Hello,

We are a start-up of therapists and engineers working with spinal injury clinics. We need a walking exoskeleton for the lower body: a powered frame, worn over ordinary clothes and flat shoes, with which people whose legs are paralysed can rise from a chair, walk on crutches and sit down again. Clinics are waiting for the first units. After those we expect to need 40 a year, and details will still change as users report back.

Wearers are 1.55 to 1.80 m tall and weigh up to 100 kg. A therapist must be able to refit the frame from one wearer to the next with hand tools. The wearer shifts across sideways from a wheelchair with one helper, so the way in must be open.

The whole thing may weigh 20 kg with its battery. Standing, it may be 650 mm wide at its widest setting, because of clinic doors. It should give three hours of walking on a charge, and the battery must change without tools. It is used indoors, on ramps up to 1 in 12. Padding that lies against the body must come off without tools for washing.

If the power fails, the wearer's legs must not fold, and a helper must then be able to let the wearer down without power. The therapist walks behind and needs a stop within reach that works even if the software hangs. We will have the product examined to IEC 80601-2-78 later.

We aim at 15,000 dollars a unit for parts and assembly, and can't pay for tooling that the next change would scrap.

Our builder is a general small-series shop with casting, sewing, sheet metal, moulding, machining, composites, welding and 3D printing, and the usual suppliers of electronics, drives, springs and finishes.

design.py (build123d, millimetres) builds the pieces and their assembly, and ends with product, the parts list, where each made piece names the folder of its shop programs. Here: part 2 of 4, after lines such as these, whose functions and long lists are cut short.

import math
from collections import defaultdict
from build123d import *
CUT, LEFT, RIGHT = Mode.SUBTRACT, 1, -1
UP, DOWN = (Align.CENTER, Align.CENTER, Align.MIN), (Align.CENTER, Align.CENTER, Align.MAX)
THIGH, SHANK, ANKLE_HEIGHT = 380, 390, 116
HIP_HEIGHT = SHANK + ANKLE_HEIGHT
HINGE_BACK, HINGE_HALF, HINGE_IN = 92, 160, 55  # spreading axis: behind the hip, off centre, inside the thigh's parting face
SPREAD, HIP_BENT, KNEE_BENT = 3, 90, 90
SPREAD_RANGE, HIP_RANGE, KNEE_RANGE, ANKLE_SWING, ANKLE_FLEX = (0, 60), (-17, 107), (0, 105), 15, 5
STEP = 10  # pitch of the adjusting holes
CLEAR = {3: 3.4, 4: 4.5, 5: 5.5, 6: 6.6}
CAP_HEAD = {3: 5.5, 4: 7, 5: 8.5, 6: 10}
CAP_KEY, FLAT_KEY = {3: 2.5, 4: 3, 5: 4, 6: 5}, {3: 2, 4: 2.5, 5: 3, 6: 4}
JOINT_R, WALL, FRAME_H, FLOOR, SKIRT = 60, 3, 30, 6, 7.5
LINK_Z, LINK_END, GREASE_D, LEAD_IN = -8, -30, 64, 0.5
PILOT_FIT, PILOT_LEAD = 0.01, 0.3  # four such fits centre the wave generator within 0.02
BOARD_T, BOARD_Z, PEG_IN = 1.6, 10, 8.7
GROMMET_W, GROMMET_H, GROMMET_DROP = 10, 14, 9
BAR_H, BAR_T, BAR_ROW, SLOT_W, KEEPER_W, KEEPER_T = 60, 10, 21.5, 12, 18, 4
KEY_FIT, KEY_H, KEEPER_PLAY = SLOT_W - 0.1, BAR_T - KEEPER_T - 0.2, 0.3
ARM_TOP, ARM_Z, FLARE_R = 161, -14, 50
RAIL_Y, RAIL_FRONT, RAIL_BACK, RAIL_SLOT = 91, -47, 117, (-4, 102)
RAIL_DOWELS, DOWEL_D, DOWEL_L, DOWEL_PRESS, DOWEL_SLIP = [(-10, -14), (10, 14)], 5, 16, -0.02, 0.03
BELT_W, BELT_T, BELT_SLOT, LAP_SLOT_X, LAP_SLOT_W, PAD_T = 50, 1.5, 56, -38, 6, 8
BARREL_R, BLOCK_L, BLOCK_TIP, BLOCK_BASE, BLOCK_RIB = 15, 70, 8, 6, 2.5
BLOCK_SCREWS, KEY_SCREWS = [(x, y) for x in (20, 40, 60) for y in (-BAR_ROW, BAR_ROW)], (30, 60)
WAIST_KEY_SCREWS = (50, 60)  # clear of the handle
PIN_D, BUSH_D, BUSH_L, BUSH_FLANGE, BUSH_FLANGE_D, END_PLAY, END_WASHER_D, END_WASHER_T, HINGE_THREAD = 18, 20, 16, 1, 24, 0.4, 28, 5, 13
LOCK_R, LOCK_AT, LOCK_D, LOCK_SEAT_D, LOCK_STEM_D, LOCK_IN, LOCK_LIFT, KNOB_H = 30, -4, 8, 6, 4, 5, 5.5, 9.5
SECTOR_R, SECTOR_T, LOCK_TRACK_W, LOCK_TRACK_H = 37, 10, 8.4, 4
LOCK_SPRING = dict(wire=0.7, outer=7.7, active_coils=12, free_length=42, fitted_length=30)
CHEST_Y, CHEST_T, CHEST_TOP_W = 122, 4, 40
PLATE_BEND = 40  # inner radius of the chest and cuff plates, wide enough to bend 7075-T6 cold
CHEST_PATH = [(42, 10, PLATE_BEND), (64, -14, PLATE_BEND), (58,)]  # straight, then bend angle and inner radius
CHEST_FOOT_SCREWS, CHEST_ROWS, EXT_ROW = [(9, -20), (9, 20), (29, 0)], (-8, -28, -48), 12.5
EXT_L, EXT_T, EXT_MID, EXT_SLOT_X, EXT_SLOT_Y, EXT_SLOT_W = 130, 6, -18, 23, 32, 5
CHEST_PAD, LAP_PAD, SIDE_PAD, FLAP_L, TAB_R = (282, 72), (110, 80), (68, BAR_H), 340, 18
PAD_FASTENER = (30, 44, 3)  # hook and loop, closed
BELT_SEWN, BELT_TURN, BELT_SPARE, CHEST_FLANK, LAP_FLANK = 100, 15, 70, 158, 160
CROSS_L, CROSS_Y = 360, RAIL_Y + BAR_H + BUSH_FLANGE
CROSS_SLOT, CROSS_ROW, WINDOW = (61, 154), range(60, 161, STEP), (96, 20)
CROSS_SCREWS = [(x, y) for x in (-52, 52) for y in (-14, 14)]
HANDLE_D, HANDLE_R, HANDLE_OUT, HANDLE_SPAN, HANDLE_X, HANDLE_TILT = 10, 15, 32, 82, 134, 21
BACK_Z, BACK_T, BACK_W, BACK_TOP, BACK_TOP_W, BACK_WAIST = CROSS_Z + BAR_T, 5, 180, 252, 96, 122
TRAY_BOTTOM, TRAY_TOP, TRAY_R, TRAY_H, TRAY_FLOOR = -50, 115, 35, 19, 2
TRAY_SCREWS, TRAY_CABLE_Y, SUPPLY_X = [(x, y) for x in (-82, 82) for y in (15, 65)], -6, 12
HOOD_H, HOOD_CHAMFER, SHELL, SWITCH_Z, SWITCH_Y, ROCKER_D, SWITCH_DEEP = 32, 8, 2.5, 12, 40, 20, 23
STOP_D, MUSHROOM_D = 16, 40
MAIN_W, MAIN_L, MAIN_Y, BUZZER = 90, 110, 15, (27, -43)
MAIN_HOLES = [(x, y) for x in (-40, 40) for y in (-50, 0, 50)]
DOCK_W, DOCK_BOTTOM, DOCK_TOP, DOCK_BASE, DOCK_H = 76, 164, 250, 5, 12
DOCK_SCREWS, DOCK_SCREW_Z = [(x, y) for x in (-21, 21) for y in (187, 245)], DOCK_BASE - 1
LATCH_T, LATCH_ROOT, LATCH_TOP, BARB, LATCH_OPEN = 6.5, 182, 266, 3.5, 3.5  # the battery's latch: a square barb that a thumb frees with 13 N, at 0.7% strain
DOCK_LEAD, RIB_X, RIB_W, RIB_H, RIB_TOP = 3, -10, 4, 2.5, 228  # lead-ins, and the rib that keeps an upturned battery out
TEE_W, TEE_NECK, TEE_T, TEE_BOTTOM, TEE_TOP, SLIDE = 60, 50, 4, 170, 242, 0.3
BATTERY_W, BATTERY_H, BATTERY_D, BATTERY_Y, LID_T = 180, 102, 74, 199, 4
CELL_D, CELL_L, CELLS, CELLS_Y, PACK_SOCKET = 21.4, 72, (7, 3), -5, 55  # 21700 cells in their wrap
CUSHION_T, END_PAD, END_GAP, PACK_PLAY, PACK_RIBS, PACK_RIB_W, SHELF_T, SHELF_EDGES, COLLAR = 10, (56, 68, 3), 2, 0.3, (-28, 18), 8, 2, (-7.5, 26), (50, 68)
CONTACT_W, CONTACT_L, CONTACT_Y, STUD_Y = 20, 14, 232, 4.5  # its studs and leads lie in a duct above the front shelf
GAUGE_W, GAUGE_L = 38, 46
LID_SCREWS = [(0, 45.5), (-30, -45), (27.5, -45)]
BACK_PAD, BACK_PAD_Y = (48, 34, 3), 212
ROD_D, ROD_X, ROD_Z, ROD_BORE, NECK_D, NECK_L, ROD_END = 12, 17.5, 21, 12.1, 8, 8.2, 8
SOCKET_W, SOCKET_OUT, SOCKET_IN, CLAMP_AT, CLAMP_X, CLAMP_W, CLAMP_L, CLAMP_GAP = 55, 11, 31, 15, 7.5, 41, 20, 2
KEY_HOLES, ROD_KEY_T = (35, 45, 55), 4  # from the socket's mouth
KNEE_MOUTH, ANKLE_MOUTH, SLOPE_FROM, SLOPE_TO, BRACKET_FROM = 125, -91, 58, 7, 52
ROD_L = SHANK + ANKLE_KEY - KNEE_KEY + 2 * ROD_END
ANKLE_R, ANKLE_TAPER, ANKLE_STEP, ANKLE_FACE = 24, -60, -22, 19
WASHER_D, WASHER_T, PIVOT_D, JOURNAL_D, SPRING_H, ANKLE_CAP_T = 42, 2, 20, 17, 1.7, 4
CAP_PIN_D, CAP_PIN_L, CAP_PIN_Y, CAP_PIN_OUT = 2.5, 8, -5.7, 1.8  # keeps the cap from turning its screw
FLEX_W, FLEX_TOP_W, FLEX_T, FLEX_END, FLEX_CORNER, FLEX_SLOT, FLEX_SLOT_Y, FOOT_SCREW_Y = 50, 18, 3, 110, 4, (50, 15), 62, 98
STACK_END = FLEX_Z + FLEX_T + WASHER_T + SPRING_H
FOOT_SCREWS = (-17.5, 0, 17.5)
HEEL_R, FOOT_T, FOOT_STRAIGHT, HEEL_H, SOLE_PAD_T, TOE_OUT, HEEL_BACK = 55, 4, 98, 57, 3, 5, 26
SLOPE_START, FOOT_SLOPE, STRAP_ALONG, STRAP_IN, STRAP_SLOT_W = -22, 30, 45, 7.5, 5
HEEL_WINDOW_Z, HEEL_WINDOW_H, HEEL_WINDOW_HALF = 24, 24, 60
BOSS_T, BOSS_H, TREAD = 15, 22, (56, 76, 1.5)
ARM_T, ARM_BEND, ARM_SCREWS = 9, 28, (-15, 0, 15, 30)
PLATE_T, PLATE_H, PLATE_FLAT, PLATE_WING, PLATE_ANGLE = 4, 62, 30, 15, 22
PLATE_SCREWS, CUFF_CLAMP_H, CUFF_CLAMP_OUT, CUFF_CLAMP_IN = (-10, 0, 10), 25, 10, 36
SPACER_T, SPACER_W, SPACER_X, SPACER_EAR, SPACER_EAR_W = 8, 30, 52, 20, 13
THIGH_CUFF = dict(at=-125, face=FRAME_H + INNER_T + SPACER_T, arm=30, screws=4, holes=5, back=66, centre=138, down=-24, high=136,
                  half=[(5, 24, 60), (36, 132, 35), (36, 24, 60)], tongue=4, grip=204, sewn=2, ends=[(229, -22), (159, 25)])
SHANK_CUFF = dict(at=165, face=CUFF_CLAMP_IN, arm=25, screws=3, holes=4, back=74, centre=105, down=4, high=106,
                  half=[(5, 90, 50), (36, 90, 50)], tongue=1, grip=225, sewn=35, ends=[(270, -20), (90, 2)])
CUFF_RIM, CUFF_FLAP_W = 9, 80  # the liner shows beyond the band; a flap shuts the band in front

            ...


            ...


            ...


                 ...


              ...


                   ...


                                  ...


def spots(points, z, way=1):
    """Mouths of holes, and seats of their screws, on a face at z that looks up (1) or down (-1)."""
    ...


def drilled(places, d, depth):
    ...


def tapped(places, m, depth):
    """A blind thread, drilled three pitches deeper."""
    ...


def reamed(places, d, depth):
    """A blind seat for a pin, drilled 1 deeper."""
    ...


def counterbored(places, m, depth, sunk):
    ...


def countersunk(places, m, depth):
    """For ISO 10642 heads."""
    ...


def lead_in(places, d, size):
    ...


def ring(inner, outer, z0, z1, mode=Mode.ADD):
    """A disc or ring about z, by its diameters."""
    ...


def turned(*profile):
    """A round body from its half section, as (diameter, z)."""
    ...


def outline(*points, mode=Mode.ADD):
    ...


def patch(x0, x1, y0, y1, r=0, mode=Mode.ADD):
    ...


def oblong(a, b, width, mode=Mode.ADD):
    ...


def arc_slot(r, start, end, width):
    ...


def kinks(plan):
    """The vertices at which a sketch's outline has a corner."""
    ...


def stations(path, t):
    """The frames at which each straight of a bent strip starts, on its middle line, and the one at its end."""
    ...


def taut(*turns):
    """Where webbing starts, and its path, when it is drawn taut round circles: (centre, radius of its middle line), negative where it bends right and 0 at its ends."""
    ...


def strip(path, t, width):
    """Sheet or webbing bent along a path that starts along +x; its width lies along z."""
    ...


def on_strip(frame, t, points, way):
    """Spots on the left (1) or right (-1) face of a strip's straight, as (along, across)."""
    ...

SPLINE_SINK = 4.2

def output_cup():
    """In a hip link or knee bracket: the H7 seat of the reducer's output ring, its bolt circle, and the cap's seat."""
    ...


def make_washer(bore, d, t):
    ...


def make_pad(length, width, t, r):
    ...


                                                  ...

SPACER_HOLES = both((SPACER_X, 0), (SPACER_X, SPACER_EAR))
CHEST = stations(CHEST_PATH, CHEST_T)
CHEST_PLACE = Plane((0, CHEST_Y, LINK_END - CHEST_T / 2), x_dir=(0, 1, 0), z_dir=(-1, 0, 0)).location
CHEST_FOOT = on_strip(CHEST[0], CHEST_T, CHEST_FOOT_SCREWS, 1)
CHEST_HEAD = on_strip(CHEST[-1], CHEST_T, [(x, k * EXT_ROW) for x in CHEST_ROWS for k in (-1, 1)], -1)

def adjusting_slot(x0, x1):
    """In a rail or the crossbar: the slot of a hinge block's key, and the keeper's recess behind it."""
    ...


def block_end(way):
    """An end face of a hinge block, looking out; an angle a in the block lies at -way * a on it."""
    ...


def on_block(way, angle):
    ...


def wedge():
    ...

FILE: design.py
def hinge_block(bore, key_screws):
    """A ribbed wedge on a barrel about y, with a key on its back."""
    with BuildSketch(Plane.XZ) as plan:
        add(wedge())
    extrude(plan.sketch, BAR_H / 2, both=True)
    for x, half, z, r in ((13, BAR_H / 2 - BLOCK_RIB, BLOCK_BASE, 4.5), (16, 14.5, BLOCK_BASE - 2, 6.5)):
        with BuildSketch(level(z - BARREL_R)) as pocket:
            patch(x, BLOCK_L - 3, -half, half, r)
        extrude(pocket.sketch, 2 * BARREL_R, mode=CUT)
    with BuildSketch(level(-BARREL_R)) as key:
        oblong((KEY_SCREWS[0], 0), (KEY_SCREWS[1], 0), KEY_FIT)
    extrude(key.sketch, -KEY_H)
    drilled(spots([(x, 0) for x in key_screws], -BARREL_R - KEY_H, -1), 4, KEY_H + BLOCK_BASE)
    countersunk(spots(BLOCK_SCREWS, BLOCK_BASE - BARREL_R), 5, BLOCK_BASE)
    drilled([block_end(1)], bore, BAR_H)
    lead_in([block_end(1), block_end(-1)], bore, PILOT_LEAD)


def waist_hinge_block(side):
    """The lower rib takes the lock bolt's load, and the upper one guides its stem."""
    with BuildPart() as block:
        hinge_block(PIN_D, WAIST_KEY_SCREWS)
        drilled([on_block(side, LOCK_AT)], LOCK_D, BLOCK_RIB)
        drilled([on_block(-side, LOCK_AT)], LOCK_STEM_D + 0.1, BLOCK_RIB)
    return block.part


def leg_hinge_block(side):
    """A sector at its top reaches under the waist block, with the lock bolt's track and its two holes."""
    with BuildPart() as block:
        with BuildSketch(Plane.XZ.offset(-side * (BAR_H - SECTOR_T) / 2)) as sector:
            Circle(SECTOR_R)
            patch(-SECTOR_R, 7, 2, SECTOR_R, mode=Mode.INTERSECT)
            add(wedge())
            fillet([v for v in kinks(sector) if v.X < BARREL_R], 8.2)
        extrude(amount=SECTOR_T / 2, both=True)
        hinge_block(BUSH_D, KEY_SCREWS)
        play = math.degrees((LOCK_TRACK_W - LOCK_D - 0.1) / 2 / LOCK_R)
        with BuildSketch(block_end(side)):
            start, end = sorted(-side * (90 - LOCK_AT + a) for a in SPREAD_RANGE)
            arc_slot(LOCK_R, start + play, end - play, LOCK_TRACK_W)
        extrude(amount=LOCK_TRACK_H, dir=(0, -side, 0), mode=CUT)
        drilled([on_block(side, 90 - LOCK_AT + a) for a in (SPREAD, SPREAD_RANGE[1])], LOCK_D, SECTOR_T)
    return block.part


def make_left_waist_hinge_block(): return waist_hinge_block(LEFT)
def make_right_waist_hinge_block(): return waist_hinge_block(RIGHT)
def make_left_leg_hinge_block(): return leg_hinge_block(LEFT)
def make_right_leg_hinge_block(): return leg_hinge_block(RIGHT)


LOCK_SEAT = BAR_H - BLOCK_RIB - LOCK_SPRING["fitted_length"]
LOCK_SHOULDER = BAR_H - BLOCK_RIB - LOCK_LIFT


def make_lock_bolt():
    """z = 0 is the waist block's underside; the shoulder meets the upper rib before the tip leaves its track."""
    d, tip, top = LOCK_D - 0.05, -BUSH_FLANGE - LOCK_TRACK_H - LOCK_IN, BAR_H + KNOB_H
    with BuildPart() as bolt:
        turned((0, tip), (d - 1, tip), (d, tip + 0.5), (d, LOCK_SEAT - 0.8), (d - 0.6, LOCK_SEAT), (LOCK_SEAT_D, LOCK_SEAT), (LOCK_SEAT_D, LOCK_SHOULDER),
               (LOCK_STEM_D, LOCK_SHOULDER), (LOCK_STEM_D, top - 0.5), (LOCK_STEM_D - 1, top), (0, top))
    return bolt.part


def make_lock_spring(): return coil_spring(**LOCK_SPRING)


def make_lock_knob():
    with BuildPart() as knob:
        turned((LOCK_STEM_D, 0), (8, 0), (8, 6), (15.2, 6), (16, 6.4), (16, KNOB_H - 0.4), (15.2, KNOB_H), (LOCK_STEM_D, KNOB_H))
    return knob.part


HINGE_L = 2 * (BAR_H + BUSH_FLANGE) + END_PLAY


def make_hinge_shaft():
    """Pressed into the warmed waist block; it runs in the leg block's bushes, which close by 0.03 as they are pressed in."""
    tight, free = PIN_D + 0.03, PIN_D - 0.09
    with BuildPart() as shaft:
        turned((0, 0), (tight - 1, 0), (tight, -0.5), (tight, 2 - BAR_H), (free, 1 - BAR_H), (free, 0.5 - HINGE_L), (free - 1, -HINGE_L), (0, -HINGE_L))
        tapped(spots([(0, 0)], 0) + spots([(0, 0)], -HINGE_L, -1), 6, HINGE_THREAD)
    return shaft.part


def make_hinge_bush():
    with BuildPart() as bush:
        turned((PIN_D, -BUSH_FLANGE), (BUSH_FLANGE_D, -BUSH_FLANGE), (BUSH_FLANGE_D, 0), (BUSH_D + 0.04, 0), (BUSH_D + 0.04, BUSH_L - 0.4), (BUSH_D - 0.6, BUSH_L), (PIN_D, BUSH_L))
    return bush.part


def end_disc(d, t, m):
    with BuildPart() as disc:
        Cylinder(d / 2, t, align=UP)
        chamfer(disc.edges().group_by(Axis.Z)[-1], 1.5)
        countersunk(spots([(0, 0)], t), m, t)
    return disc.part


def make_hinge_washer(): return end_disc(END_WASHER_D, END_WASHER_T, 6)


def keeper_plate(screws):
    with BuildPart() as keeper:
        with BuildSketch():
            oblong((KEY_SCREWS[0], 0), (KEY_SCREWS[1], 0), KEEPER_W - 0.6)
        extrude(amount=KEEPER_T)
        countersunk(spots([(x, 0) for x in screws], KEEPER_T), 4, KEEPER_T)
    return keeper.part


def make_keeper(): return keeper_plate(KEY_SCREWS)
def make_waist_keeper(): return keeper_plate(WAIST_KEY_SCREWS)


def make_dowel(d, length):
    with BuildPart() as pin:
        Cylinder(d / 2, length, align=UP)
        chamfer(pin.edges().filter_by(GeomType.CIRCLE), d / 10)
    return pin.part


def chest_blank(low, high, top):
    """It narrows between its two bends."""
    with BuildSketch() as blank:
        half = [(0, BAR_H / 2), (low, BAR_H / 2), (high, CHEST_TOP_W / 2), (top, CHEST_TOP_W / 2)]
        outline(*half, *[(x, -y) for x, y in half[::-1]])
        fillet(blank.vertices().group_by(Axis.X)[-1], 5)
        oblong((-5, 0), (10, 0), 18, CUT)
    return blank.sketch


def make_chest_plate():
    with BuildPart() as plate:
        strip(CHEST_PATH, CHEST_T, BAR_H)
        low, high, top = (frame.position.X for frame in CHEST[1:])
        with BuildSketch(Plane.XZ):
            add(chest_blank(low, high, top + 0.15))
        extrude(amount=BAR_H, both=True, mode=Mode.INTERSECT)
        countersunk(CHEST_FOOT + CHEST_HEAD, 4, CHEST_T)
    return plate.part


def make_chest_extension():
    with BuildPart() as plate:
        with BuildSketch():
            RectangleRounded(EXT_L, BAR_H, 5)
            with GridLocations(2 * EXT_SLOT_Y, 2 * EXT_SLOT_X, 2, 2):
                SlotOverall(BELT_SLOT, EXT_SLOT_W, mode=CUT)
            with GridLocations(2 * STEP, 2 * EXT_ROW, 6, 2):
                Circle(2, mode=CUT)  # M4
        extrude(amount=EXT_T)
        with BuildSketch():
            SlotOverall(EXT_L - 8, 14)
        extrude(amount=2, mode=CUT)
    return plate.part


# ======== Waist
HANDLES = [Pos(k * HANDLE_X, 0, BAR_T) * Rot(0, 0, k * HANDLE_TILT) for k in (-1, 1)]
HANDLE_SCREWS = [handle * p for handle in HANDLES for p in spots(both((HANDLE_SPAN / 2, 0)), -BAR_T, -1)]
TRAY_GROMMETS = [Location((k * (BACK_W - WALL) / 2, TRAY_CABLE_Y, TRAY_H), (0, 0, -90 * k)) for k in (-1, 1)] + [Pos(SUPPLY_X, TRAY_TOP - WALL / 2, TRAY_H)]
ROCKER, STOP = (Location((k * BACK_W / 2, SWITCH_Y, SWITCH_Z), (0, 90 * k, 0)) for k in (-1, 1))


def make_crossbar():
    with BuildPart() as bar:
        with BuildSketch():
            RectangleRounded(CROSS_L, BAR_H, 8)
            SlotOverall(*WINDOW, mode=CUT)
        extrude(amount=BAR_T)
        for k in (-1, 1):
            adjusting_slot(k * CROSS_SLOT[0], k * CROSS_SLOT[1])
        drilled(spots(both(*[(x, k * BAR_ROW) for x in CROSS_ROW for k in (-1, 1)], (CROSS_ROW[-1] + STEP, -BAR_ROW)) + CROSS_SCREWS, BAR_T), 5, BAR_T)
        countersunk(HANDLE_SCREWS, 4, BAR_T)
    return bar.part


def make_handle():
    with BuildPart() as handle:
        with BuildLine(Plane.XZ):
            FilletPolyline((-HANDLE_SPAN / 2, 0), (-HANDLE_SPAN / 2, HANDLE_OUT), (HANDLE_SPAN / 2, HANDLE_OUT), (HANDLE_SPAN / 2, 0), radius=HANDLE_R)
        with BuildSketch():
            with Locations((-HANDLE_SPAN / 2, 0)):
                Circle(HANDLE_D / 2)
        sweep()
        tapped(spots(both((HANDLE_SPAN / 2, 0)), 0, -1), 4, 8)
    return handle.part


def make_back_plate():
    with BuildPart() as plate:
        with BuildSketch() as plan:
            half = [(BACK_W / 2, TRAY_BOTTOM), (BACK_W / 2, BACK_WAIST), (BACK_TOP_W / 2, BACK_TOP)]
            outline(*half, *[(-x, y) for x, y in half[::-1]])
            fillet(plan.vertices().group_by(Axis.Y)[-1], 15)
            fillet(kinks(plan), TRAY_R)
            with Locations((0, CROSS_Y)):
                SlotOverall(*WINDOW, mode=CUT)
        extrude(amount=BACK_T)
        with BuildSketch():
            patch(-BACK_W / 2, BACK_W / 2, TRAY_BOTTOM, TRAY_TOP, TRAY_R)
        extrude(amount=TRAY_H)
        with BuildSketch(level(TRAY_FLOOR)) as room:
            patch(WALL - BACK_W / 2, BACK_W / 2 - WALL, TRAY_BOTTOM + WALL, TRAY_TOP - WALL, TRAY_R - WALL)
            for x, y in TRAY_SCREWS:
                oblong((x, y), (2 * x, y), 10, CUT)
            fillet(kinks(room), 4.2)
        extrude(amount=TRAY_H, mode=CUT)
        posts = [(x, y + MAIN_Y) for x, y in MAIN_HOLES]
        with Locations(*posts):
            Cylinder(3.25, BOARD_Z, align=UP)
        with Locations(*TRAY_GROMMETS):
            Box(GROMMET_W, 2 * WALL, GROMMET_H, align=DOWN, mode=CUT)
        tapped(spots(posts, BOARD_Z), 3, 6)
        tapped(spots(TRAY_SCREWS, TRAY_H), 3, 7)
        drilled(spots([(x, y + CROSS_Y) for x, y in CROSS_SCREWS], BACK_T), CLEAR[5], BACK_T)
        drilled(spots(DOCK_SCREWS, BACK_T), 3, BACK_T)
    return plate.part


def make_controller_cover():
    with BuildPart() as hood:
        with BuildSketch():
            patch(-BACK_W / 2, BACK_W / 2, TRAY_BOTTOM, TRAY_TOP, TRAY_R)
        extrude(amount=HOOD_H)
        chamfer(hood.edges().group_by(Axis.Z)[-1], HOOD_CHAMFER)
        skin = hood.part
        offset(amount=-SHELL, openings=hood.faces().sort_by(Axis.Z)[0], kind=Kind.INTERSECTION)
        with BuildSketch():
            for x, y in TRAY_SCREWS:
                oblong((x, y), (1.2 * x, y), 10)
        extrude(amount=HOOD_H)
        add(skin, mode=Mode.INTERSECT)
        counterbored(spots(TRAY_SCREWS, HOOD_H), 3, HOOD_H, HOOD_H - 6)
        drilled([ROCKER], ROCKER_D + 0.2, SHELL)
        drilled([STOP], STOP_D + 0.2, SHELL)  # stop button
        drilled(spots([(BUZZER[0] + x, MAIN_Y + BUZZER[1] + y) for x, y in [(0, 0), *circle_of(10, 6)]], HOOD_H), 3, SHELL)  # sound holes
    return hood.part


def solder_lugs():
    with Locations((0, -3.5, -SWITCH_DEEP), (0, 3.5, -SWITCH_DEEP)):
        Box(4, 0.8, 5, align=UP)


def make_power_switch():
    """A round snap-in rocker; z = 0 is the panel's face."""
    d, back = ROCKER_D, 5 - SWITCH_DEEP
    with BuildPart() as switch:
        turned((0, back), (d - 1, back), (d - 1, -8), (d + 1, -SHELL - 0.05), (d, -SHELL - 0.05), (d, 0), (d + 3, 0), (d + 3, 1), (d + 1, 2), (0, 2))
        solder_lugs()
        with Locations(Rot(0, 12, 0)):
            Cylinder(8, 4.5, align=UP)
    return switch.part


def make_stop_button():
    with BuildPart() as button:
        turned((0, 5 - SWITCH_DEEP), (STOP_D - 2, 5 - SWITCH_DEEP), (STOP_D - 2, -10), (STOP_D, -10), (STOP_D, 0), (22, 0), (22, 11), (MUSHROOM_D, 12), (MUSHROOM_D, 20), (0, 20))
        fillet(button.edges().group_by(Axis.Z)[-1], 5)
        solder_lugs()
    return button.part


def make_battery_dock():
    """A T-slot that is open at the top. Its left wall is a sprung latch, whose thumb tab stands above the battery."""
    x, neck, roof = TEE_W / 2, TEE_NECK / 2, DOCK_BASE + TEE_T
    with BuildPart() as dock:
        with BuildSketch():
            patch(-DOCK_W / 2, DOCK_W / 2, DOCK_BOTTOM, DOCK_TOP, 6)
            patch(-DOCK_W, BARB - x + 2 * SLIDE, LATCH_ROOT, LATCH_TOP, mode=CUT)  # open under the latch, so that no powder locks it
        extrude(amount=DOCK_H)
        with BuildSketch(level(DOCK_BASE)):
            patch(-x, 0, LATCH_ROOT, DOCK_TOP)
            patch(-neck, neck, TEE_BOTTOM, DOCK_TOP)
            outline((neck, DOCK_TOP - 2 * DOCK_LEAD), (x, DOCK_TOP - 2 * DOCK_LEAD), (x + DOCK_LEAD, DOCK_TOP), (neck, DOCK_TOP))
        extrude(amount=DOCK_H, mode=CUT)
        with BuildSketch(level(1)):  # the latch
            outline((-x, LATCH_ROOT), (-x, LATCH_TOP), (-x - LATCH_T, LATCH_TOP), (-x - LATCH_T, LATCH_ROOT + 1), (-x - LATCH_T - 1, LATCH_ROOT))
        extrude(amount=DOCK_H - 1)
        with BuildSketch(level(DOCK_BASE + 0.8)):  # its barb, and a lip over the rail
            outline((-x, RIB_TOP), (BARB - x, RIB_TOP), (BARB - x, TEE_TOP + 2), (-x, DOCK_TOP + 4))
        extrude(amount=DOCK_H - DOCK_BASE - 0.8)
        with BuildSketch(level(DOCK_BASE)):
            patch(-x, 0, TEE_BOTTOM, TEE_TOP + SLIDE)
            patch(0, x, TEE_BOTTOM, DOCK_TOP)
        extrude(amount=TEE_T, mode=CUT)
        for k, end in ((-1, LATCH_ROOT), (1, DOCK_TOP - 2 * DOCK_LEAD)):  # ramps under the lips
            with BuildSketch(Plane.YZ):
                outline((end - 2 * DOCK_LEAD, roof), (end, roof), (end, DOCK_H - 1))
            extrude(amount=k * x, mode=CUT)
        with BuildSketch(level(DOCK_BASE)):
            oblong((RIB_X, TEE_BOTTOM), (RIB_X, RIB_TOP - RIB_W / 2), RIB_W)
        extrude(amount=RIB_H)
        with Locations((SUPPLY_X, CONTACT_Y)):
            Box(CONTACT_W + 0.2, CONTACT_L + 0.2, DOCK_BASE, align=UP, mode=CUT)
        with BuildSketch():  # wire channel
            patch(SUPPLY_X - 4.5, SUPPLY_X + 4.5, DOCK_BOTTOM, CONTACT_Y)
        extrude(amount=DOCK_BASE - 1.2, mode=CUT)
        countersunk(spots(DOCK_SCREWS, DOCK_SCREW_Z), 3, DOCK_BASE)
        drilled(spots(DOCK_SCREWS, DOCK_BASE), 7, DOCK_BASE - DOCK_SCREW_Z)
    return dock.part


def make_dock_contact():
    """Two sprung pins to each pole."""
    with BuildPart() as contact:
        Box(CONTACT_W, CONTACT_L, DOCK_BASE - 0.5, align=UP)
        with GridLocations(8, 6, 2, 2):
            Cylinder(2, DOCK_BASE + SLIDE, align=UP)
    return contact.part


# The battery's pieces: x runs backward from its middle, y up, z to the left.
TEE_OUT = DOCK_H - DOCK_BASE
CASE_END = BATTERY_W / 2 - LID_T
PACK_Z = SHELL + END_GAP - BATTERY_W / 2 + CELLS[0] * CELL_D / 2
PACK_SIDE, PACK_TOP, PACK_END = CELLS[1] * CELL_D / 2 + PACK_PLAY, CELLS_Y + CELL_L / 2, PACK_Z + CELLS[0] * CELL_D / 2
RAIL_FACE = Plane((-BATTERY_D / 2 - TEE_OUT, -BATTERY_Y, 0), x_dir=(0, 0, -1), z_dir=(1, 0, 0))  # x and y as in the dock
BATTERY_CONTACT = RAIL_FACE.location * Pos(SUPPLY_X, CONTACT_Y)


def battery_section():
    with BuildSketch() as section:
        x, y = BATTERY_D / 2, BATTERY_H / 2
        outline((-x, -y), (x - 5, -y), (x, 16 - y), (x, y - 16), (x - 5, y), (-x, y))
        fillet(section.vertices(), 10)
    return section.sketch


def make_battery_case():
    with BuildPart() as case:
        with BuildSketch(level(-BATTERY_W / 2)):
            add(battery_section())
        extrude(amount=BATTERY_W - LID_T)
        offset(amount=-SHELL, openings=case.faces().sort_by(Axis.Z)[-1])
        with BuildSketch(level(CASE_END)):  # bosses of the lid's screws
            with Locations(*LID_SCREWS):
                Circle(3.6)
        extrude(amount=-14)
        front, wall = -BATTERY_D / 2, BATTERY_D / 2 - SHELL
        with BuildSketch(level(-BATTERY_W / 2)):  # ribs and shelves round the pack
            for k, edge in zip((-1, 1), SHELF_EDGES):
                patch(edge, k * (wall + 1), PACK_TOP, PACK_TOP + SHELF_T)
                for y in PACK_RIBS:
                    patch(k * PACK_SIDE, k * (wall + 1), y - PACK_RIB_W / 2, y + PACK_RIB_W / 2)
        extrude(amount=BATTERY_W / 2 + PACK_END)
        for z, flare in ((PACK_END - 6, 0), (PACK_END, 1)):  # their lead-in
            with BuildSketch(level(z)):
                patch(-PACK_SIDE - flare, PACK_SIDE + flare, PACK_RIBS[0] - PACK_RIB_W / 2 - 1, PACK_TOP + flare)
        loft(mode=CUT)
        with BuildSketch(level(-BATTERY_W / 2)):  # the duct's inner wall
            patch(SHELF_EDGES[0] - SHELF_T, SHELF_EDGES[0], PACK_TOP, BATTERY_H / 2)
        extrude(amount=BATTERY_W / 2 + PACK_Z + PACK_SOCKET)
        for width, t in ((TEE_NECK, TEE_OUT), (TEE_W, TEE_T - 2 * SLIDE)):
            with BuildSketch(RAIL_FACE) as rail:
                patch(SLIDE - width / 2, width / 2 - SLIDE, TEE_BOTTOM, TEE_TOP)
                chamfer(rail.vertices().group_by(Axis.Y)[0], DOCK_LEAD)
            extrude(amount=t)
        with BuildSketch(RAIL_FACE):  # the rib's groove is shut at the top
            patch(RIB_X - RIB_W / 2 - 1, RIB_X + RIB_W / 2 + 1, TEE_BOTTOM, RIB_TOP + 1)
        extrude(amount=RIB_H + SLIDE, mode=CUT)
        with BuildSketch():  # lead-in over the dock's sprung contacts
            x, y = front - TEE_OUT, TEE_BOTTOM - BATTERY_Y
            outline((x, y), (x + 1.5, y), (x, y + 5))
        extrude(amount=TEE_W / 2, both=True, mode=CUT)
        with Locations(BATTERY_CONTACT):
            Box(CONTACT_W + 0.2, CONTACT_L + 0.2, TEE_OUT + SHELL, align=UP, mode=CUT)
        drilled(spots(LID_SCREWS, CASE_END), 2.3, 10)
    return case.part


def make_battery_lid():
    with BuildPart() as lid:
        extrude(battery_section(), LID_T)
        fillet(lid.edges().group_by(Axis.Z)[-1], 2)
        Box(GAUGE_W + 0.2, GAUGE_L + 0.2, LID_T, align=UP, mode=CUT)
        with BuildSketch():  # a collar keeps the pack off the gauge and the leads
            with Locations((0, CELLS_Y)):
                RectangleRounded(*COLLAR, 3)
                Rectangle(*(size - 2 * SHELL for size in COLLAR), mode=CUT)
        extrude(amount=PACK_END + END_GAP - CASE_END)
        with BuildSketch(level(-6)):  # the gauge's lead passes it
            patch(6, 18, 0, PACK_TOP)
        extrude(amount=PACK_END - CASE_END, mode=CUT)
        counterbored(spots(LID_SCREWS, LID_T), 3, LID_T, 2)
    return lid.part


def make_battery_gauge():
    with BuildPart() as gauge:
        Box(GAUGE_W, GAUGE_L, LID_T - 1, align=UP)
        Box(GAUGE_W + 5, GAUGE_L + 5, 3, align=DOWN)
    return gauge.part


def make_battery_pack():
    """Twenty-one wrapped cells, with their protection board on top."""
    with BuildPart() as pack:
        with BuildSketch(Plane.XZ):
            with GridLocations(CELL_D, CELL_D, CELLS[1], CELLS[0]):
                Circle(CELL_D / 2 - 0.05)
            Rectangle((CELLS[1] - 0.5) * CELL_D, (CELLS[0] - 0.5) * CELL_D)
        extrude(amount=CELL_L / 2, both=True)
        with BuildSketch(level(PACK_SOCKET)):
            patch(-6, 25, CELL_L / 2, CELL_L / 2 + 8)
        extrude(amount=-60)
    return pack.part


def make_pack_cushion(): return make_pad(2 * CELL_D, (CELLS[0] - 1) * CELL_D, CUSHION_T, 3)
def make_pack_end_pad(): return make_pad(*END_PAD, 3)


def make_battery_contact():
    with BuildPart() as contact:
        Box(CONTACT_W, CONTACT_L, TEE_OUT + SHELL, align=UP)
        with Locations(*both((4, STUD_Y))):
            Cylinder(1.8, TEE_OUT + SHELL + 1.5, align=UP)
    return contact.part


def make_back_pad(): return make_pad(*BACK_PAD, 3)


# ======== Shank
def rod_socket(mouth, way):
    """Two bores from the face at y = mouth, a pocket for the clamp, and one for the key that sets the length."""
    bores = [Location((x, mouth, ROD_Z), (90 * way, 0, 0)) for x in (-ROD_X, ROD_X)]
    drilled(bores, ROD_BORE, KEY_HOLES[-1] + ROD_END)
    lead_in(bores, ROD_BORE, LEAD_IN)
    with BuildSketch(level(ROD_Z)) as clamp:
        with Locations((0, mouth + way * CLAMP_AT)):
            RectangleRounded(CLAMP_W + 1, CLAMP_L + 1, 4.2)
    extrude(clamp.sketch, SOCKET_IN, mode=CUT)
    floor = ROD_Z - ROD_KEY_T / 2
    with BuildSketch(level(floor)) as key:
        with Locations((0, mouth + way * KEY_HOLES[1])):
            RectangleRounded(30, 33, 3.2)
    extrude(key.sketch, SOCKET_IN, mode=CUT)
    drilled(spots([(0, mouth + way * y) for y in KEY_HOLES], floor), 4, floor - SOCKET_OUT)
    counterbored(spots(both((CLAMP_X, mouth + way * CLAMP_AT)), SOCKET_OUT, -1), 5, ROD_Z - SOCKET_OUT, 5)


def make_knee_bracket():
    with BuildPart() as bracket:
        with BuildSketch(level(LINK_END)) as plan:
            Circle(JOINT_R)
            outline((-34, 40), (34, 40), (SOCKET_W / 2, KNEE_MOUTH), (-SOCKET_W / 2, KNEE_MOUTH))
            fillet([v for v in kinks(plan) if v.Y < JOINT_R], FLARE_R)
            fillet(kinks(plan), 2)
        extrude(amount=SOCKET_IN - LINK_END)
        with BuildSketch(level(LINK_Z)):  # room for the thigh frame
            Circle(JOINT_R + 1)
            patch(-70, 70, -70, BRACKET_FROM)
        extrude(amount=JOINT_R, mode=CUT)
        with BuildSketch(Plane.YZ):
            outline((SLOPE_FROM, LINK_END), (KNEE_MOUTH, LINK_END), (KNEE_MOUTH, SLOPE_TO))
        extrude(amount=JOINT_R, both=True, mode=CUT)
        with BuildSketch(level(LINK_END)):
            patch(-24, 24, 65, KNEE_MOUTH - WALL, 6.5)
        extrude(amount=SOCKET_OUT - LINK_END, mode=CUT)
        output_cup()
        rod_socket(KNEE_MOUTH, -1)
    return bracket.part

def make_shank_rod():
    half = [(0, 0), (ROD_D - 1, 0), (ROD_D, 0.5), (ROD_D, ROD_END - NECK_L / 2), (NECK_D, ROD_END - NECK_L / 2), (NECK_D, ROD_END + NECK_L / 2), (ROD_D, ROD_END + NECK_L / 2)]
    with BuildPart() as rod:
        turned(*half, *[(d, ROD_L - z) for d, z in half[::-1]])
    return rod.part


def make_rod_key():
    with BuildPart() as key:
        with BuildSketch():
            RectangleRounded(2 * ROD_X - NECK_D - 0.4, NECK_L - 0.2, 0.5)
            Circle(CLEAR[4] / 2, mode=CUT)
        extrude(amount=ROD_KEY_T)
    return key.part


def rod_seats():
    with Locations((-ROD_X, 0, ROD_Z), (ROD_X, 0, ROD_Z)):
        Cylinder(ROD_D / 2, 2 * CUFF_CLAMP_H, rotation=(90, 0, 0), mode=CUT)


def make_rod_clamp():
    with BuildPart() as clamp:
        with BuildSketch(level(ROD_Z + CLAMP_GAP)):
            RectangleRounded(CLAMP_W, CLAMP_L, 4)
        extrude(amount=SOCKET_IN - ROD_Z - CLAMP_GAP)
        rod_seats()
        drilled(spots(both((CLAMP_X, 0)), SOCKET_IN), 5, SOCKET_IN)
    return clamp.part


def cuff_clamp(back):
    """One half of the clamp round both rods, from its back to 0.5 short of their middle."""
    with BuildSketch(Plane.XZ) as section:
        patch(-SOCKET_W / 2, SOCKET_W / 2, back, ROD_Z + math.copysign(0.5, back - ROD_Z))
        fillet([v for v in section.vertices() if abs(v.Y - back) < 0.01], 8)
    extrude(section.sketch, CUFF_CLAMP_H / 2, both=True)
    rod_seats()


def make_outer_cuff_clamp():
    with BuildPart() as clamp:
        cuff_clamp(CUFF_CLAMP_OUT)
        countersunk(spots(both((CLAMP_X, 0)), CUFF_CLAMP_OUT, -1), 5, ROD_Z)
    return clamp.part


def make_inner_cuff_clamp():
    with BuildPart() as clamp:
        cuff_clamp(CUFF_CLAMP_IN)
        drilled(spots(both((CLAMP_X, 0)), CUFF_CLAMP_IN), 5, ROD_Z)
        drilled(spots([(x, 0) for x in ARM_SCREWS[:SHANK_CUFF["screws"]]], CUFF_CLAMP_IN), 5, ROD_Z)
    return clamp.part


def make_ankle_block():
    with BuildPart() as block:
        with BuildSketch(level(SOCKET_OUT)) as plan:
            with BuildLine():
                x = SOCKET_W / 2
                Polyline(polar(ANKLE_R, 3), (x, ANKLE_TAPER), (x, ANKLE_MOUTH), (-x, ANKLE_MOUTH), (-x, ANKLE_TAPER), polar(ANKLE_R, 177))
                ThreePointArc(polar(ANKLE_R, 3), (0, ANKLE_R), polar(ANKLE_R, 177))
            make_face()
            fillet(plan.vertices().group_by(Axis.Y)[0], 2.5)
        extrude(amount=SOCKET_IN - SOCKET_OUT, dir=(0, 0, 1))
        chamfer(block.edges().group_by(Axis.Z)[0], 2)
        with BuildSketch(level(ANKLE_FACE)):
            patch(-SOCKET_W, SOCKET_W, ANKLE_STEP, SOCKET_W)
        extrude(amount=SOCKET_IN, mode=CUT)
        ring(0, JOURNAL_D + 0.03, ANKLE_FACE, STACK_END)  # the pivot is of one piece with the block
        drilled(spots([(0, 0)], STACK_END), 5, STACK_END)
        reamed(spots([(0, CAP_PIN_Y)], STACK_END), CAP_PIN_D + DOWEL_PRESS, CAP_PIN_L - CAP_PIN_OUT)
        rod_socket(ANKLE_MOUTH, 1)
    return block.part


def make_ankle_bush():
    with BuildPart() as bush:
        ring(JOURNAL_D, PIVOT_D - 0.08, ANKLE_FACE, STACK_END - 0.2)  # it swells by 0.03 as it is pressed on
        chamfer(bush.edges().filter_by(GeomType.CIRCLE), 0.3)
    return bush.part


def make_friction_washer(): return make_washer(PIVOT_D + 0.3, WASHER_D, WASHER_T)


def make_ankle_cap():
    with BuildPart() as cap:
        add(end_disc(WASHER_D, ANKLE_CAP_T, 5))
        drilled(spots([(0, CAP_PIN_Y)], 0, -1), CAP_PIN_D + 0.1, CAP_PIN_OUT + 0.4)
    return cap.part


def make_disc_spring():
    """DIN 2093, 40 x 20.4 x 1, 2.3 high when free; drawn 0.2 into the cap that presses it."""
    with BuildPart() as spring:
        turned((40, 0), (40, 1), (20.4, SPRING_H + 0.2), (20.4, SPRING_H - 0.8))
    return spring.part


def make_flexible_plate():
    """Its two sloping shoulders lie flat on the ankle block's step at the ends of the swing."""
    half = [(x, (ANKLE_STEP + x * sin(ANKLE_SWING)) / cos(ANKLE_SWING)) for x in (FLEX_TOP_W / 2, FLEX_W / 2)] + [(FLEX_W / 2, FLEX_END)]
    with BuildPart() as plate:
        with BuildSketch() as plan:
            outline(*half, *[(-x, y) for x, y in half[::-1]])
            fillet(plan.vertices().group_by(Axis.Y)[-1], FLEX_CORNER)
            fillet(plan.vertices().group_by(Axis.Y)[1], FLEX_CORNER / 2)
            Circle(PIVOT_D / 2, mode=CUT)
            with Locations((0, FLEX_SLOT_Y)):
                SlotOverall(*FLEX_SLOT, rotation=90, mode=CUT)
            with Locations(*[(x, FOOT_SCREW_Y) for x in FOOT_SCREWS]):
                Circle(CLEAR[5] / 2, mode=CUT)
        extrude(amount=FLEX_T)
    return plate.part


# ======== Foot
HEEL_PATH = [(FOOT_STRAIGHT, 180, HEEL_R - FOOT_T), (FOOT_STRAIGHT,)]
STRAP_SLOT = Pos(SLOPE_START, HEEL_H) * Rot(0, 0, FOOT_SLOPE) * Pos(-STRAP_ALONG, -STRAP_IN)


def heel_cheek():
    """One straight side of the heel wall, with its strap slot."""
    with BuildSketch() as cheek:
        tip = HEEL_H - (FOOT_STRAIGHT + SLOPE_START) * tan(FOOT_SLOPE)
        outline((0, 0), (0, HEEL_H), (SLOPE_START, HEEL_H), (-FOOT_STRAIGHT, tip), (-FOOT_STRAIGHT, 0))
        fillet([v for v in cheek.vertices() if v.X < -1 and v.Y > 1], 14)
        with Locations(STRAP_SLOT):
            SlotOverall(BELT_SLOT, STRAP_SLOT_W, mode=CUT)
    return cheek.sketch


def make_heel_wall():
    with BuildPart() as wall:
        with BuildSketch(Plane.XZ.rotated((0, 0, -90))):
            patch(HEEL_R - FOOT_T, HEEL_R, 0, HEEL_H)
        revolve(axis=Axis.Z, revolution_arc=180)
        for y in (HEEL_R - FOOT_T, -HEEL_R):
            with BuildSketch(Plane.XZ.offset(y)):
                add(heel_cheek())
            extrude(amount=FOOT_T)
        with BuildSketch(Plane.XZ.rotated((0, 0, -HEEL_WINDOW_HALF))):  # the window, cut in the flat and rolled
            with Locations((HEEL_R, HEEL_WINDOW_Z)):
                Rectangle(4 * FOOT_T, HEEL_WINDOW_H)
        revolve(axis=Axis.Z, revolution_arc=2 * HEEL_WINDOW_HALF, mode=CUT)
        for a in (-HEEL_WINDOW_HALF, HEEL_WINDOW_HALF):
            for r in (HEEL_R - 2 * FOOT_T, HEEL_R + 1):
                with BuildSketch(Plane((*polar(r, a), HEEL_WINDOW_Z), x_dir=(*polar(1, a + 90), 0), z_dir=(*polar(1, a), 0))):
                    add(Face(Wire.make_circle(1)).transform_geometry(Matrix([[r * math.tan(HEEL_WINDOW_H / (2 * HEEL_R - FOOT_T)), 0, 0, 0], [0, HEEL_WINDOW_H / 2 - 0.02, 0, 0], [0, 0, 1, 0]])))
            loft(mode=CUT)
    return wall.part


def sole_plate(r, front, t):
    with BuildPart() as sole:
        with BuildSketch() as plan:
            Circle(r)
            patch(-front, 0, -r, r)
            fillet(kinks(plan), 2)
        extrude(amount=t)
    return sole.part


def make_sole(): return sole_plate(HEEL_R, FOOT_STRAIGHT + 2, FOOT_T)
def make_sole_pad(): return sole_plate(HEEL_R - 4, FOOT_STRAIGHT - 25, SOLE_PAD_T)


def make_heel_tread():
    with BuildPart() as tread:
        with BuildSketch():
            RectangleRounded(*TREAD[:2], 5)
            with GridLocations(8.5, 0, 6, 1):
                SlotOverall(TREAD[1] - 12, 4.5, rotation=90, mode=CUT)
        extrude(amount=TREAD[2])
    return tread.part


def make_foot_boss():
    """A wedge between flexible plate and heel wall, which turns the toes out."""
    with BuildPart() as boss:
        with BuildSketch(Plane.XZ):
            x = FLEX_W / 2
            outline((-x, 0), (x, 0), (x, BOSS_T + x * tan(TOE_OUT)), (-x, BOSS_T - x * tan(TOE_OUT)))
        extrude(amount=BOSS_H / 2, both=True)
        drilled(spots([(x, 0) for x in FOOT_SCREWS], 0, -1), 5, 2 * BOSS_T)
    return boss.part


# The foot strap is sewn round the bar above one slot. It arches over the instep, goes out through the other slot,
# and folds back onto its own hook-and-loop; it is drawn pulled in, and lets out 70 for a shoe.
STRAP_TAIL, STRAP_RISE, STRAP_ARCH, STRAP_BEND, STRAP_OUTER, STRAP_LAYER = 20, 14, 120, 2, 4, BELT_T + 0.1
STRAP_SLANT = (HEEL_R - STRAP_BEND - (STRAP_ARCH - STRAP_BEND) * sin(STRAP_RISE)) / cos(STRAP_RISE)
STRAP_EYE, STRAP_OVER, STRAP_LIFT = 3 * STRAP_BEND + BELT_T, 90 - STRAP_RISE, STRAP_LAYER / cos(STRAP_RISE)
STRAP_INNER, STRAP_BACK = STRAP_OUTER + STRAP_EYE * tan(STRAP_RISE), STRAP_SLANT - STRAP_LAYER * tan(STRAP_RISE)
FOOT_STRAP_PATH = [(STRAP_TAIL, -STRAP_OVER, STRAP_BEND), (STRAP_INNER - STRAP_LIFT, 90, STRAP_BEND), (STRAP_BEND, 90, STRAP_BEND), (STRAP_OUTER, STRAP_OVER, STRAP_BEND),
                   (STRAP_SLANT, 2 * STRAP_RISE, STRAP_ARCH), (STRAP_SLANT - STRAP_EYE / cos(STRAP_RISE), STRAP_OVER, STRAP_BEND),
                   (STRAP_INNER, -90, STRAP_BEND), (STRAP_BEND, -90, STRAP_BEND), (STRAP_OUTER + STRAP_LIFT, -STRAP_OVER, STRAP_BEND),
                   (STRAP_BACK, -2 * STRAP_RISE, STRAP_ARCH + STRAP_LAYER), (STRAP_BACK,)]


def webbing(path, t=BELT_T, width=BELT_W, tab=0):
    with BuildPart() as band:
        strip(path, t, width)
        if tab:  # the end that a hand pulls is rounded
            fillet([e for e in band.edges() if abs(e.length - t) < 0.01 and math.hypot(e.center().X, e.center().Y) < 0.01], tab)
    return band.part


def make_foot_strap(): return webbing(FOOT_STRAP_PATH)


# ======== Cuffs and belts
ARM_START = ARM_SCREWS[0] - 12
PLATE_PATH = [(PLATE_WING, PLATE_ANGLE, PLATE_BEND), (PLATE_FLAT, PLATE_ANGLE, PLATE_BEND), (PLATE_WING,)]
PLATE = stations(PLATE_PATH, PLATE_T)
PLATE_MIDDLE = PLATE[1] * Pos(PLATE_FLAT / 2, 0)
PLATE_HOLES = on_strip(PLATE_MIDDLE, PLATE_T, [(x, 0) for x in PLATE_SCREWS], 1)
PLATE_SLOT, PLATE_SLOT_IN, PLATE_CORNER, ARM_CORNER = (52, 4), 10, 4, 8
ARM_HOLES = on_strip(Location(), ARM_T, [(x - ARM_START, 0) for x in ARM_SCREWS], 1)


def arm_path(cuff):
    """Back across the link, then inward behind the limb."""
    return [(cuff["back"] + PLATE_T - ARM_BEND - ARM_START, 90, ARM_BEND), (cuff["centre"] + 2 * STEP - cuff["face"] - ARM_T - ARM_BEND,)]


def arm_threads(cuff):
    return on_strip(stations(arm_path(cuff), ARM_T)[-1], ARM_T, [(-k * STEP, 0) for k in range(1, cuff["holes"] + 1)], 1)


def cuff_arm(cuff):
    with BuildPart() as arm:
        strip(arm_path(cuff), ARM_T, cuff["arm"])
        fillet([e for e in arm.edges() if abs(e.length - ARM_T) < 0.01], ARM_CORNER)
        countersunk(ARM_HOLES, 5, ARM_T)
        drilled(arm_threads(cuff), 4, ARM_T)
    return arm.part


def make_thigh_cuff_arm(): return cuff_arm(THIGH_CUFF)
def make_shank_cuff_arm(): return cuff_arm(SHANK_CUFF)


def make_cuff_plate():
    with BuildPart() as plate:
        strip(PLATE_PATH, PLATE_T, PLATE_H)
        fillet([e for e in plate.edges() if abs(e.length - PLATE_T) < 0.01], PLATE_CORNER)
        for wing in on_strip(PLATE[0], PLATE_T, [(PLATE_SLOT_IN, 0)], 1) + on_strip(PLATE[-1], PLATE_T, [(-PLATE_SLOT_IN, 0)], 1):
            with BuildSketch(Plane(wing)):
                SlotOverall(*PLATE_SLOT, rotation=90)
            extrude(amount=-PLATE_T, mode=CUT)
        countersunk(PLATE_HOLES, 4, PLATE_T)
    return plate.part


def make_cuff_spacer():
    with BuildPart() as spacer:
        with BuildSketch() as plan:
            half = [(SPACER_X + SPACER_EAR_W / 2, -SPACER_W / 2), (SPACER_X + SPACER_EAR_W / 2, SPACER_EAR + SPACER_EAR_W / 2),
                    (SPACER_X - SPACER_EAR_W / 2, SPACER_EAR + SPACER_EAR_W / 2), (SPACER_X - SPACER_EAR_W / 2, SPACER_W / 2)]
            outline(*half, *[(-x, y) for x, y in half[::-1]])
            fillet(plan.vertices(), 5.5)
        extrude(amount=SPACER_T)
        counterbored(spots(SPACER_HOLES, SPACER_T), 4, SPACER_T, SPLINE_SINK)
        drilled(spots([(x, 0) for x in (-ARM_SCREWS[-1], *ARM_SCREWS)], SPACER_T), 5, SPACER_T)
    return spacer.part


CUFF_LAYER, TONGUE_TIP, FLAP_KNEE = BELT_T + PAD_T + 0.1, 22, 4


def cuff_path(cuff, inset, t):
    """From the middle of the front round the limb, and on as a tongue inside itself, which lets out for a thicker limb."""
    (flat, *first), *rest = [(straight, angle, r - inset - t) for straight, angle, r in cuff["half"]]
    half = [(2 * flat, *first), *rest]
    path, tuck = [list(step) for step in [(flat, *first), *rest, *3 * half][:2 * len(half) + cuff["tongue"] + 1]], len(half) + 1
    path[tuck][0] -= CUFF_LAYER / sin(path[tuck][1])
    path[tuck + 1][0] += CUFF_LAYER / tan(path[tuck][1])
    for step in path[tuck + 1:]:
        step[2] -= CUFF_LAYER
    return path[:-1] + [(TONGUE_TIP,)]


def cuff_bends(cuff, over):
    """The circles that webbing follows so far over the band: along the leg's inner side, and from the band's end in front along its outer side."""
    path, n = band_of(cuff)[0], len(cuff["half"])
    bends = [((frame * Pos(straight, r + BELT_T / 2)).position, r + BELT_T + over) for frame, (straight, _, r) in zip(stations(path, BELT_T), path[:-1])]
    return bends[2 * n - 2:n + 2], [(Vector(0, FLAP_KNEE - BELT_T / 2), FLAP_KNEE + over), *bends[:2]]


def loose_end(bend, heading, length): return bend[0] + Vector(polar(bend[1], heading - 90)) + Vector(polar(length, heading)), 0


def flap_of(cuff):
    """From its free end on the inner side, taut over the band's outer end, to where it is sewn on. It grips 96 cm2 of the shank's band and 65 of the thigh's."""
    inner, outer = cuff_bends(cuff, BELT_T / 2)
    outer = outer[:len(cuff["half"])]
    return taut(loose_end(inner[0], cuff["grip"], -2), *inner, *outer, loose_end(outer[-1], 90, cuff["sewn"]))


def plate_of(cuff):
    """Where the plate lies behind the band, with the strap between them."""
    return stations(band_of(cuff)[0], BELT_T)[len(cuff["half"])] * Pos(cuff["half"][0][0], -1.5 * BELT_T - PLATE_T / 2) * PLATE_MIDDLE.inverse()


def strap_of(cuff):
    """A closed ring round the limb and both bars of the plate, with no seam: hook inside, loop outside, its ends lapped across the front.
    Each end grips 100 cm2 or more, 700 N at 7 N/cm2 against 305 N at the knee's peak torque. Peeled open, it frees the cuff and bares the plate's screws."""
    r, bar, slot = 1.5 * BELT_T, PLATE_SLOT_IN - PLATE_SLOT[1] / 2, PLATE_SLOT_IN + PLATE_SLOT[1] / 2
    root = (PLATE[1] * Pos(0, (PLATE_BEND + PLATE_T) / 2)).position
    wing = [(1, -1, r), (bar - 0.7, -1, r), (slot + 0.7, 1, -r), (root.X, root.Y, (PLATE_BEND - BELT_T) / 2)]
    woven = [((plate_of(cuff) * end * Pos(way * x, y)).position, r) for end, way in ((PLATE[0], 1), (PLATE[-1], -1)) for x, y, r in wing[::way]]
    (inner, outer), (top_inner, top_outer) = cuff_bends(cuff, 1.5 * BELT_T), cuff_bends(cuff, 1.5 * BELT_T + STRAP_LAYER)
    outer, (tab, tail) = outer[:len(cuff["half"])], cuff["ends"]
    return taut(loose_end(top_inner[-1], *tab), top_inner[-1], *top_outer, *woven, *inner, *outer, loose_end(outer[-1], *tail))


def band_of(cuff): return cuff_path(cuff, 0, BELT_T), BELT_T, cuff["high"] - 2 * CUFF_RIM
def liner_of(cuff): return cuff_path(cuff, BELT_T, PAD_T), PAD_T, cuff["high"]
def make_thigh_cuff_flap(): return webbing(flap_of(THIGH_CUFF)[1], width=CUFF_FLAP_W)
def make_shank_cuff_flap(): return webbing(flap_of(SHANK_CUFF)[1], width=CUFF_FLAP_W)
def make_thigh_cuff_strap(): return webbing(strap_of(THIGH_CUFF)[1], tab=TAB_R)
def make_shank_cuff_strap(): return webbing(strap_of(SHANK_CUFF)[1], tab=TAB_R)
def make_thigh_cuff_band(): return webbing(*band_of(THIGH_CUFF))
def make_shank_cuff_band(): return webbing(*band_of(SHANK_CUFF))
def make_thigh_cuff_liner(): return webbing(*liner_of(THIGH_CUFF))
def make_shank_cuff_liner(): return webbing(*liner_of(SHANK_CUFF))


def hip_side(side):
    """On the hip axis at the thigh's parting face: y up, z outward, x backward on the left and forward on the right."""
    return (Pos(HINGE_BACK, -side * HINGE_HALF, HIP_HEIGHT) * Rot(0, 0, side * SPREAD)
            * Plane((-HINGE_BACK, -side * HINGE_IN, 0), x_dir=(side, 0, 0), z_dir=(0, -side, 0)).location)


def to_middle(start, path):
    """A belt's path with a last straight that ends at the wearer's middle."""
    return path + [(-(start(LEFT) * stations(path, BELT_T)[-1]).position.Y - 1,)]


EXTENSION = CHEST_PLACE * on_strip(CHEST[-1], CHEST_T, [(EXT_MID, 0)], 1)[0]
CHEST_SLOT = (EXTENSION * Pos(EXT_SLOT_Y, 0, EXT_T / 2)).position
CHEST_OUT, CHEST_WRAP, CHEST_TAIL, LAP_WRAP, LAP_TAIL, LAP_THROUGH = 5, 5.8, 35, 3.1, 75, 9
CHEST_LOOP = [(CHEST_TAIL, -90, BELT_T), (2 * CHEST_WRAP - 0.1 - 3 * BELT_T, 90, BELT_T)]


def chest_belt_start(side):
    outside = Plane((side * (EXT_SLOT_X + 1.5 * BELT_T), CHEST_SLOT.Y, CHEST_SLOT.Z + CHEST_OUT + BELT_T / 2), x_dir=(side, 0, 0), z_dir=(0, side, 0))
    return hip_side(side) * outside.location * stations(CHEST_LOOP, BELT_T)[-1].inverse()


LAP_LOOP = [(LAP_TAIL, -90, BELT_T), (2 * LAP_WRAP - 0.1 - 3 * BELT_T, 90, BELT_T), (LAP_THROUGH, 180, LAP_WRAP)]


def lap_belt_start(side):
    bar = (hip_side(side) * Pos(side * (RAIL_FRONT + LAP_SLOT_X - LAP_SLOT_W / 2) / 2, RAIL_Y, LINK_END - BAR_T / 2)).position
    turn = stations(LAP_LOOP, BELT_T)[2] * Pos(LAP_THROUGH - BAR_T / 2, LAP_WRAP + BELT_T / 2)
    return Plane(bar, x_dir=(0, -side, 0), z_dir=(0, 0, -side)).location * turn.inverse()


# The chest belt is sewn round the extension's rear bar and threaded through its front slot; the lap belt is sewn round the rail's front bar.
CHEST_BELT_PATH = to_middle(chest_belt_start, [*CHEST_LOOP, (BAR_H / 2 - EXT_SLOT_X - 1.5 * BELT_T, 180, CHEST_WRAP), (BAR_H / 2 + EXT_SLOT_X + EXT_SLOT_W / 2 - 2 * BELT_T, 90, BELT_T),
                                                (2 * CHEST_WRAP - BELT_T, -180 - SPREAD, 2.6)])
LAP_BELT_PATH = to_middle(lap_belt_start, LAP_LOOP)


def belt_tongue(flank, step=0):
    """From its free end at the right flank to its seam on the left half; x runs backward from the belt's inner face. It steps over the lap belt's sewn tail."""
    x, r = BELT_T / 2, BELT_TURN
    over = [((x + step - r, BELT_SEWN), -r), ((x + r, BELT_SEWN - r), r)] if step else []
    return taut(((BELT_SPARE, flank), 0), ((x + step + r, flank - r), r), *over, ((x, -BELT_SEWN), 0))


CHEST_TONGUE, LAP_TONGUE = belt_tongue(CHEST_FLANK), belt_tongue(LAP_FLANK, STRAP_LAYER)


def make_chest_tongue(): return webbing(CHEST_TONGUE[1], tab=TAB_R)
def make_lap_tongue(): return webbing(LAP_TONGUE[1], tab=TAB_R)
def make_chest_belt(): return webbing(CHEST_BELT_PATH)
def make_lap_belt(): return webbing(LAP_BELT_PATH)
def make_chest_pad(): return make_pad(*CHEST_PAD, PAD_T, 4)
def make_lap_pad(): return make_pad(*LAP_PAD, PAD_T, 15)
def make_side_pad(): return make_pad(*SIDE_PAD, PAD_T, 5)
def make_pad_fastener(): return make_pad(*PAD_FASTENER, 3)
def make_belt_flap(): return make_pad(FLAP_L, BELT_W, BELT_T, TAB_R)


# ======== Screws
def make_screw(standard, m, length):
    tip = [(0, -length), (0.78 * m, -length), (m, 0.12 * m - length)]
    head = {"ISO4762": [(m, 0), (CAP_HEAD[m], 0), (CAP_HEAD[m], 0.9 * m), (0.9 * CAP_HEAD[m], m), (0, m)],
            "ISO7380": [(m, 0), (1.9 * m, 0), (1.9 * m, 0.08 * m), (1.72 * m, 0.22 * m), (0.76 * m, 0.55 * m), (0, 0.55 * m)],
            "ISO10642": [(m, -0.62 * m), (2.24 * m, 0), (0, 0)]}[standard]
    with BuildPart() as screw:
        turned(*tip, *head)
        with BuildSketch(level(head[-1][1])):
            RegularPolygon((CAP_KEY if standard == "ISO4762" else FLAT_KEY)[m] / 2, 6, major_radius=False)
        extrude(amount=-0.45 * m, mode=CUT)
    return screw.part


# ======== Where each copy sits, what holds it, and the order of assembly
PLACES, BODIES = defaultdict(list), defaultdict(list)
JOINS, JOINTS, STOPS, COUPLES, LOOPS, SPRINGS, LIMBS, DRIVES, LOADS, HARNESSES, ORDER = ([] for _ in range(11))
HAND = {LEFT: "left", RIGHT: "right"}
ABOVE, BELOW = (0, 0, 1), (0, 0, -1)
WAIST = Plane((0, 0, HIP_HEIGHT), x_dir=(0, 1, 0), z_dir=(1, 0, 0)).location
BACK = WAIST * Pos(0, 0, BACK_Z)


def point(frame, x=0, y=0, z=0): return [round(v, 3) for v in (frame * Pos(x, y, z)).position]
def toward(frame, x, y, z): return [round(v, 6) for v in (frame * Pos(x, y, z)).position - frame.position]
def backward(side): return Rot(0, 0, 90 - 90 * side)
def upper_frame(side): return hip_side(side) * Rot(0, 0, -side * HIP_BENT)
def lower_frame(side): return upper_frame(side) * Pos(0, -THIGH) * Rot(180, 0, 0)
def shank_frame(side): return lower_frame(side) * Rot(0, 0, -side * KNEE_BENT)


class Bench:
    """A group of pieces that is built up step by step."""

    def __init__(self, name, body):
        self.name, self.body, self.steps = name, body, []

    def step(self, copies, frame, way, travel):
        self.steps.append({"put": copies, "from": toward(frame, *way), "travel": travel} if any("put" in s for s in self.steps) else {"put": copies})
        return copies

    def copy(self, piece, place, body=None):
        PLACES[piece].append(place)
        BODIES[body or self.body].append(name := f"{piece}-{len(PLACES[piece])}")
        return name

    def fit(self, piece, place, way=ABOVE, travel=60, body=None, **joins):
        name, = self.step([self.copy(piece, place, body)], place, way, travel)
        JOINS.extend([name, other, how] for how, other in joins.items())
        return name

    def screw(self, piece, frame, seats, body=None, travel=45):
        return self.step([self.copy(piece, frame * seat, body) for seat in seats], frame * seats[0], ABOVE, travel)

    def thread(self, piece, place, body=None):
        """Webbing that is drawn through the slots of another piece and wound round its bars."""
        self.steps.append({"put": [name := self.copy(piece, place, body)], "in_place": "threaded"})
        return name

    def take(self, group, frame, way, travel):
        self.steps.append({"group": group.name, "steps": group.steps})
        self.step(["@" + group.name], frame, way, travel)
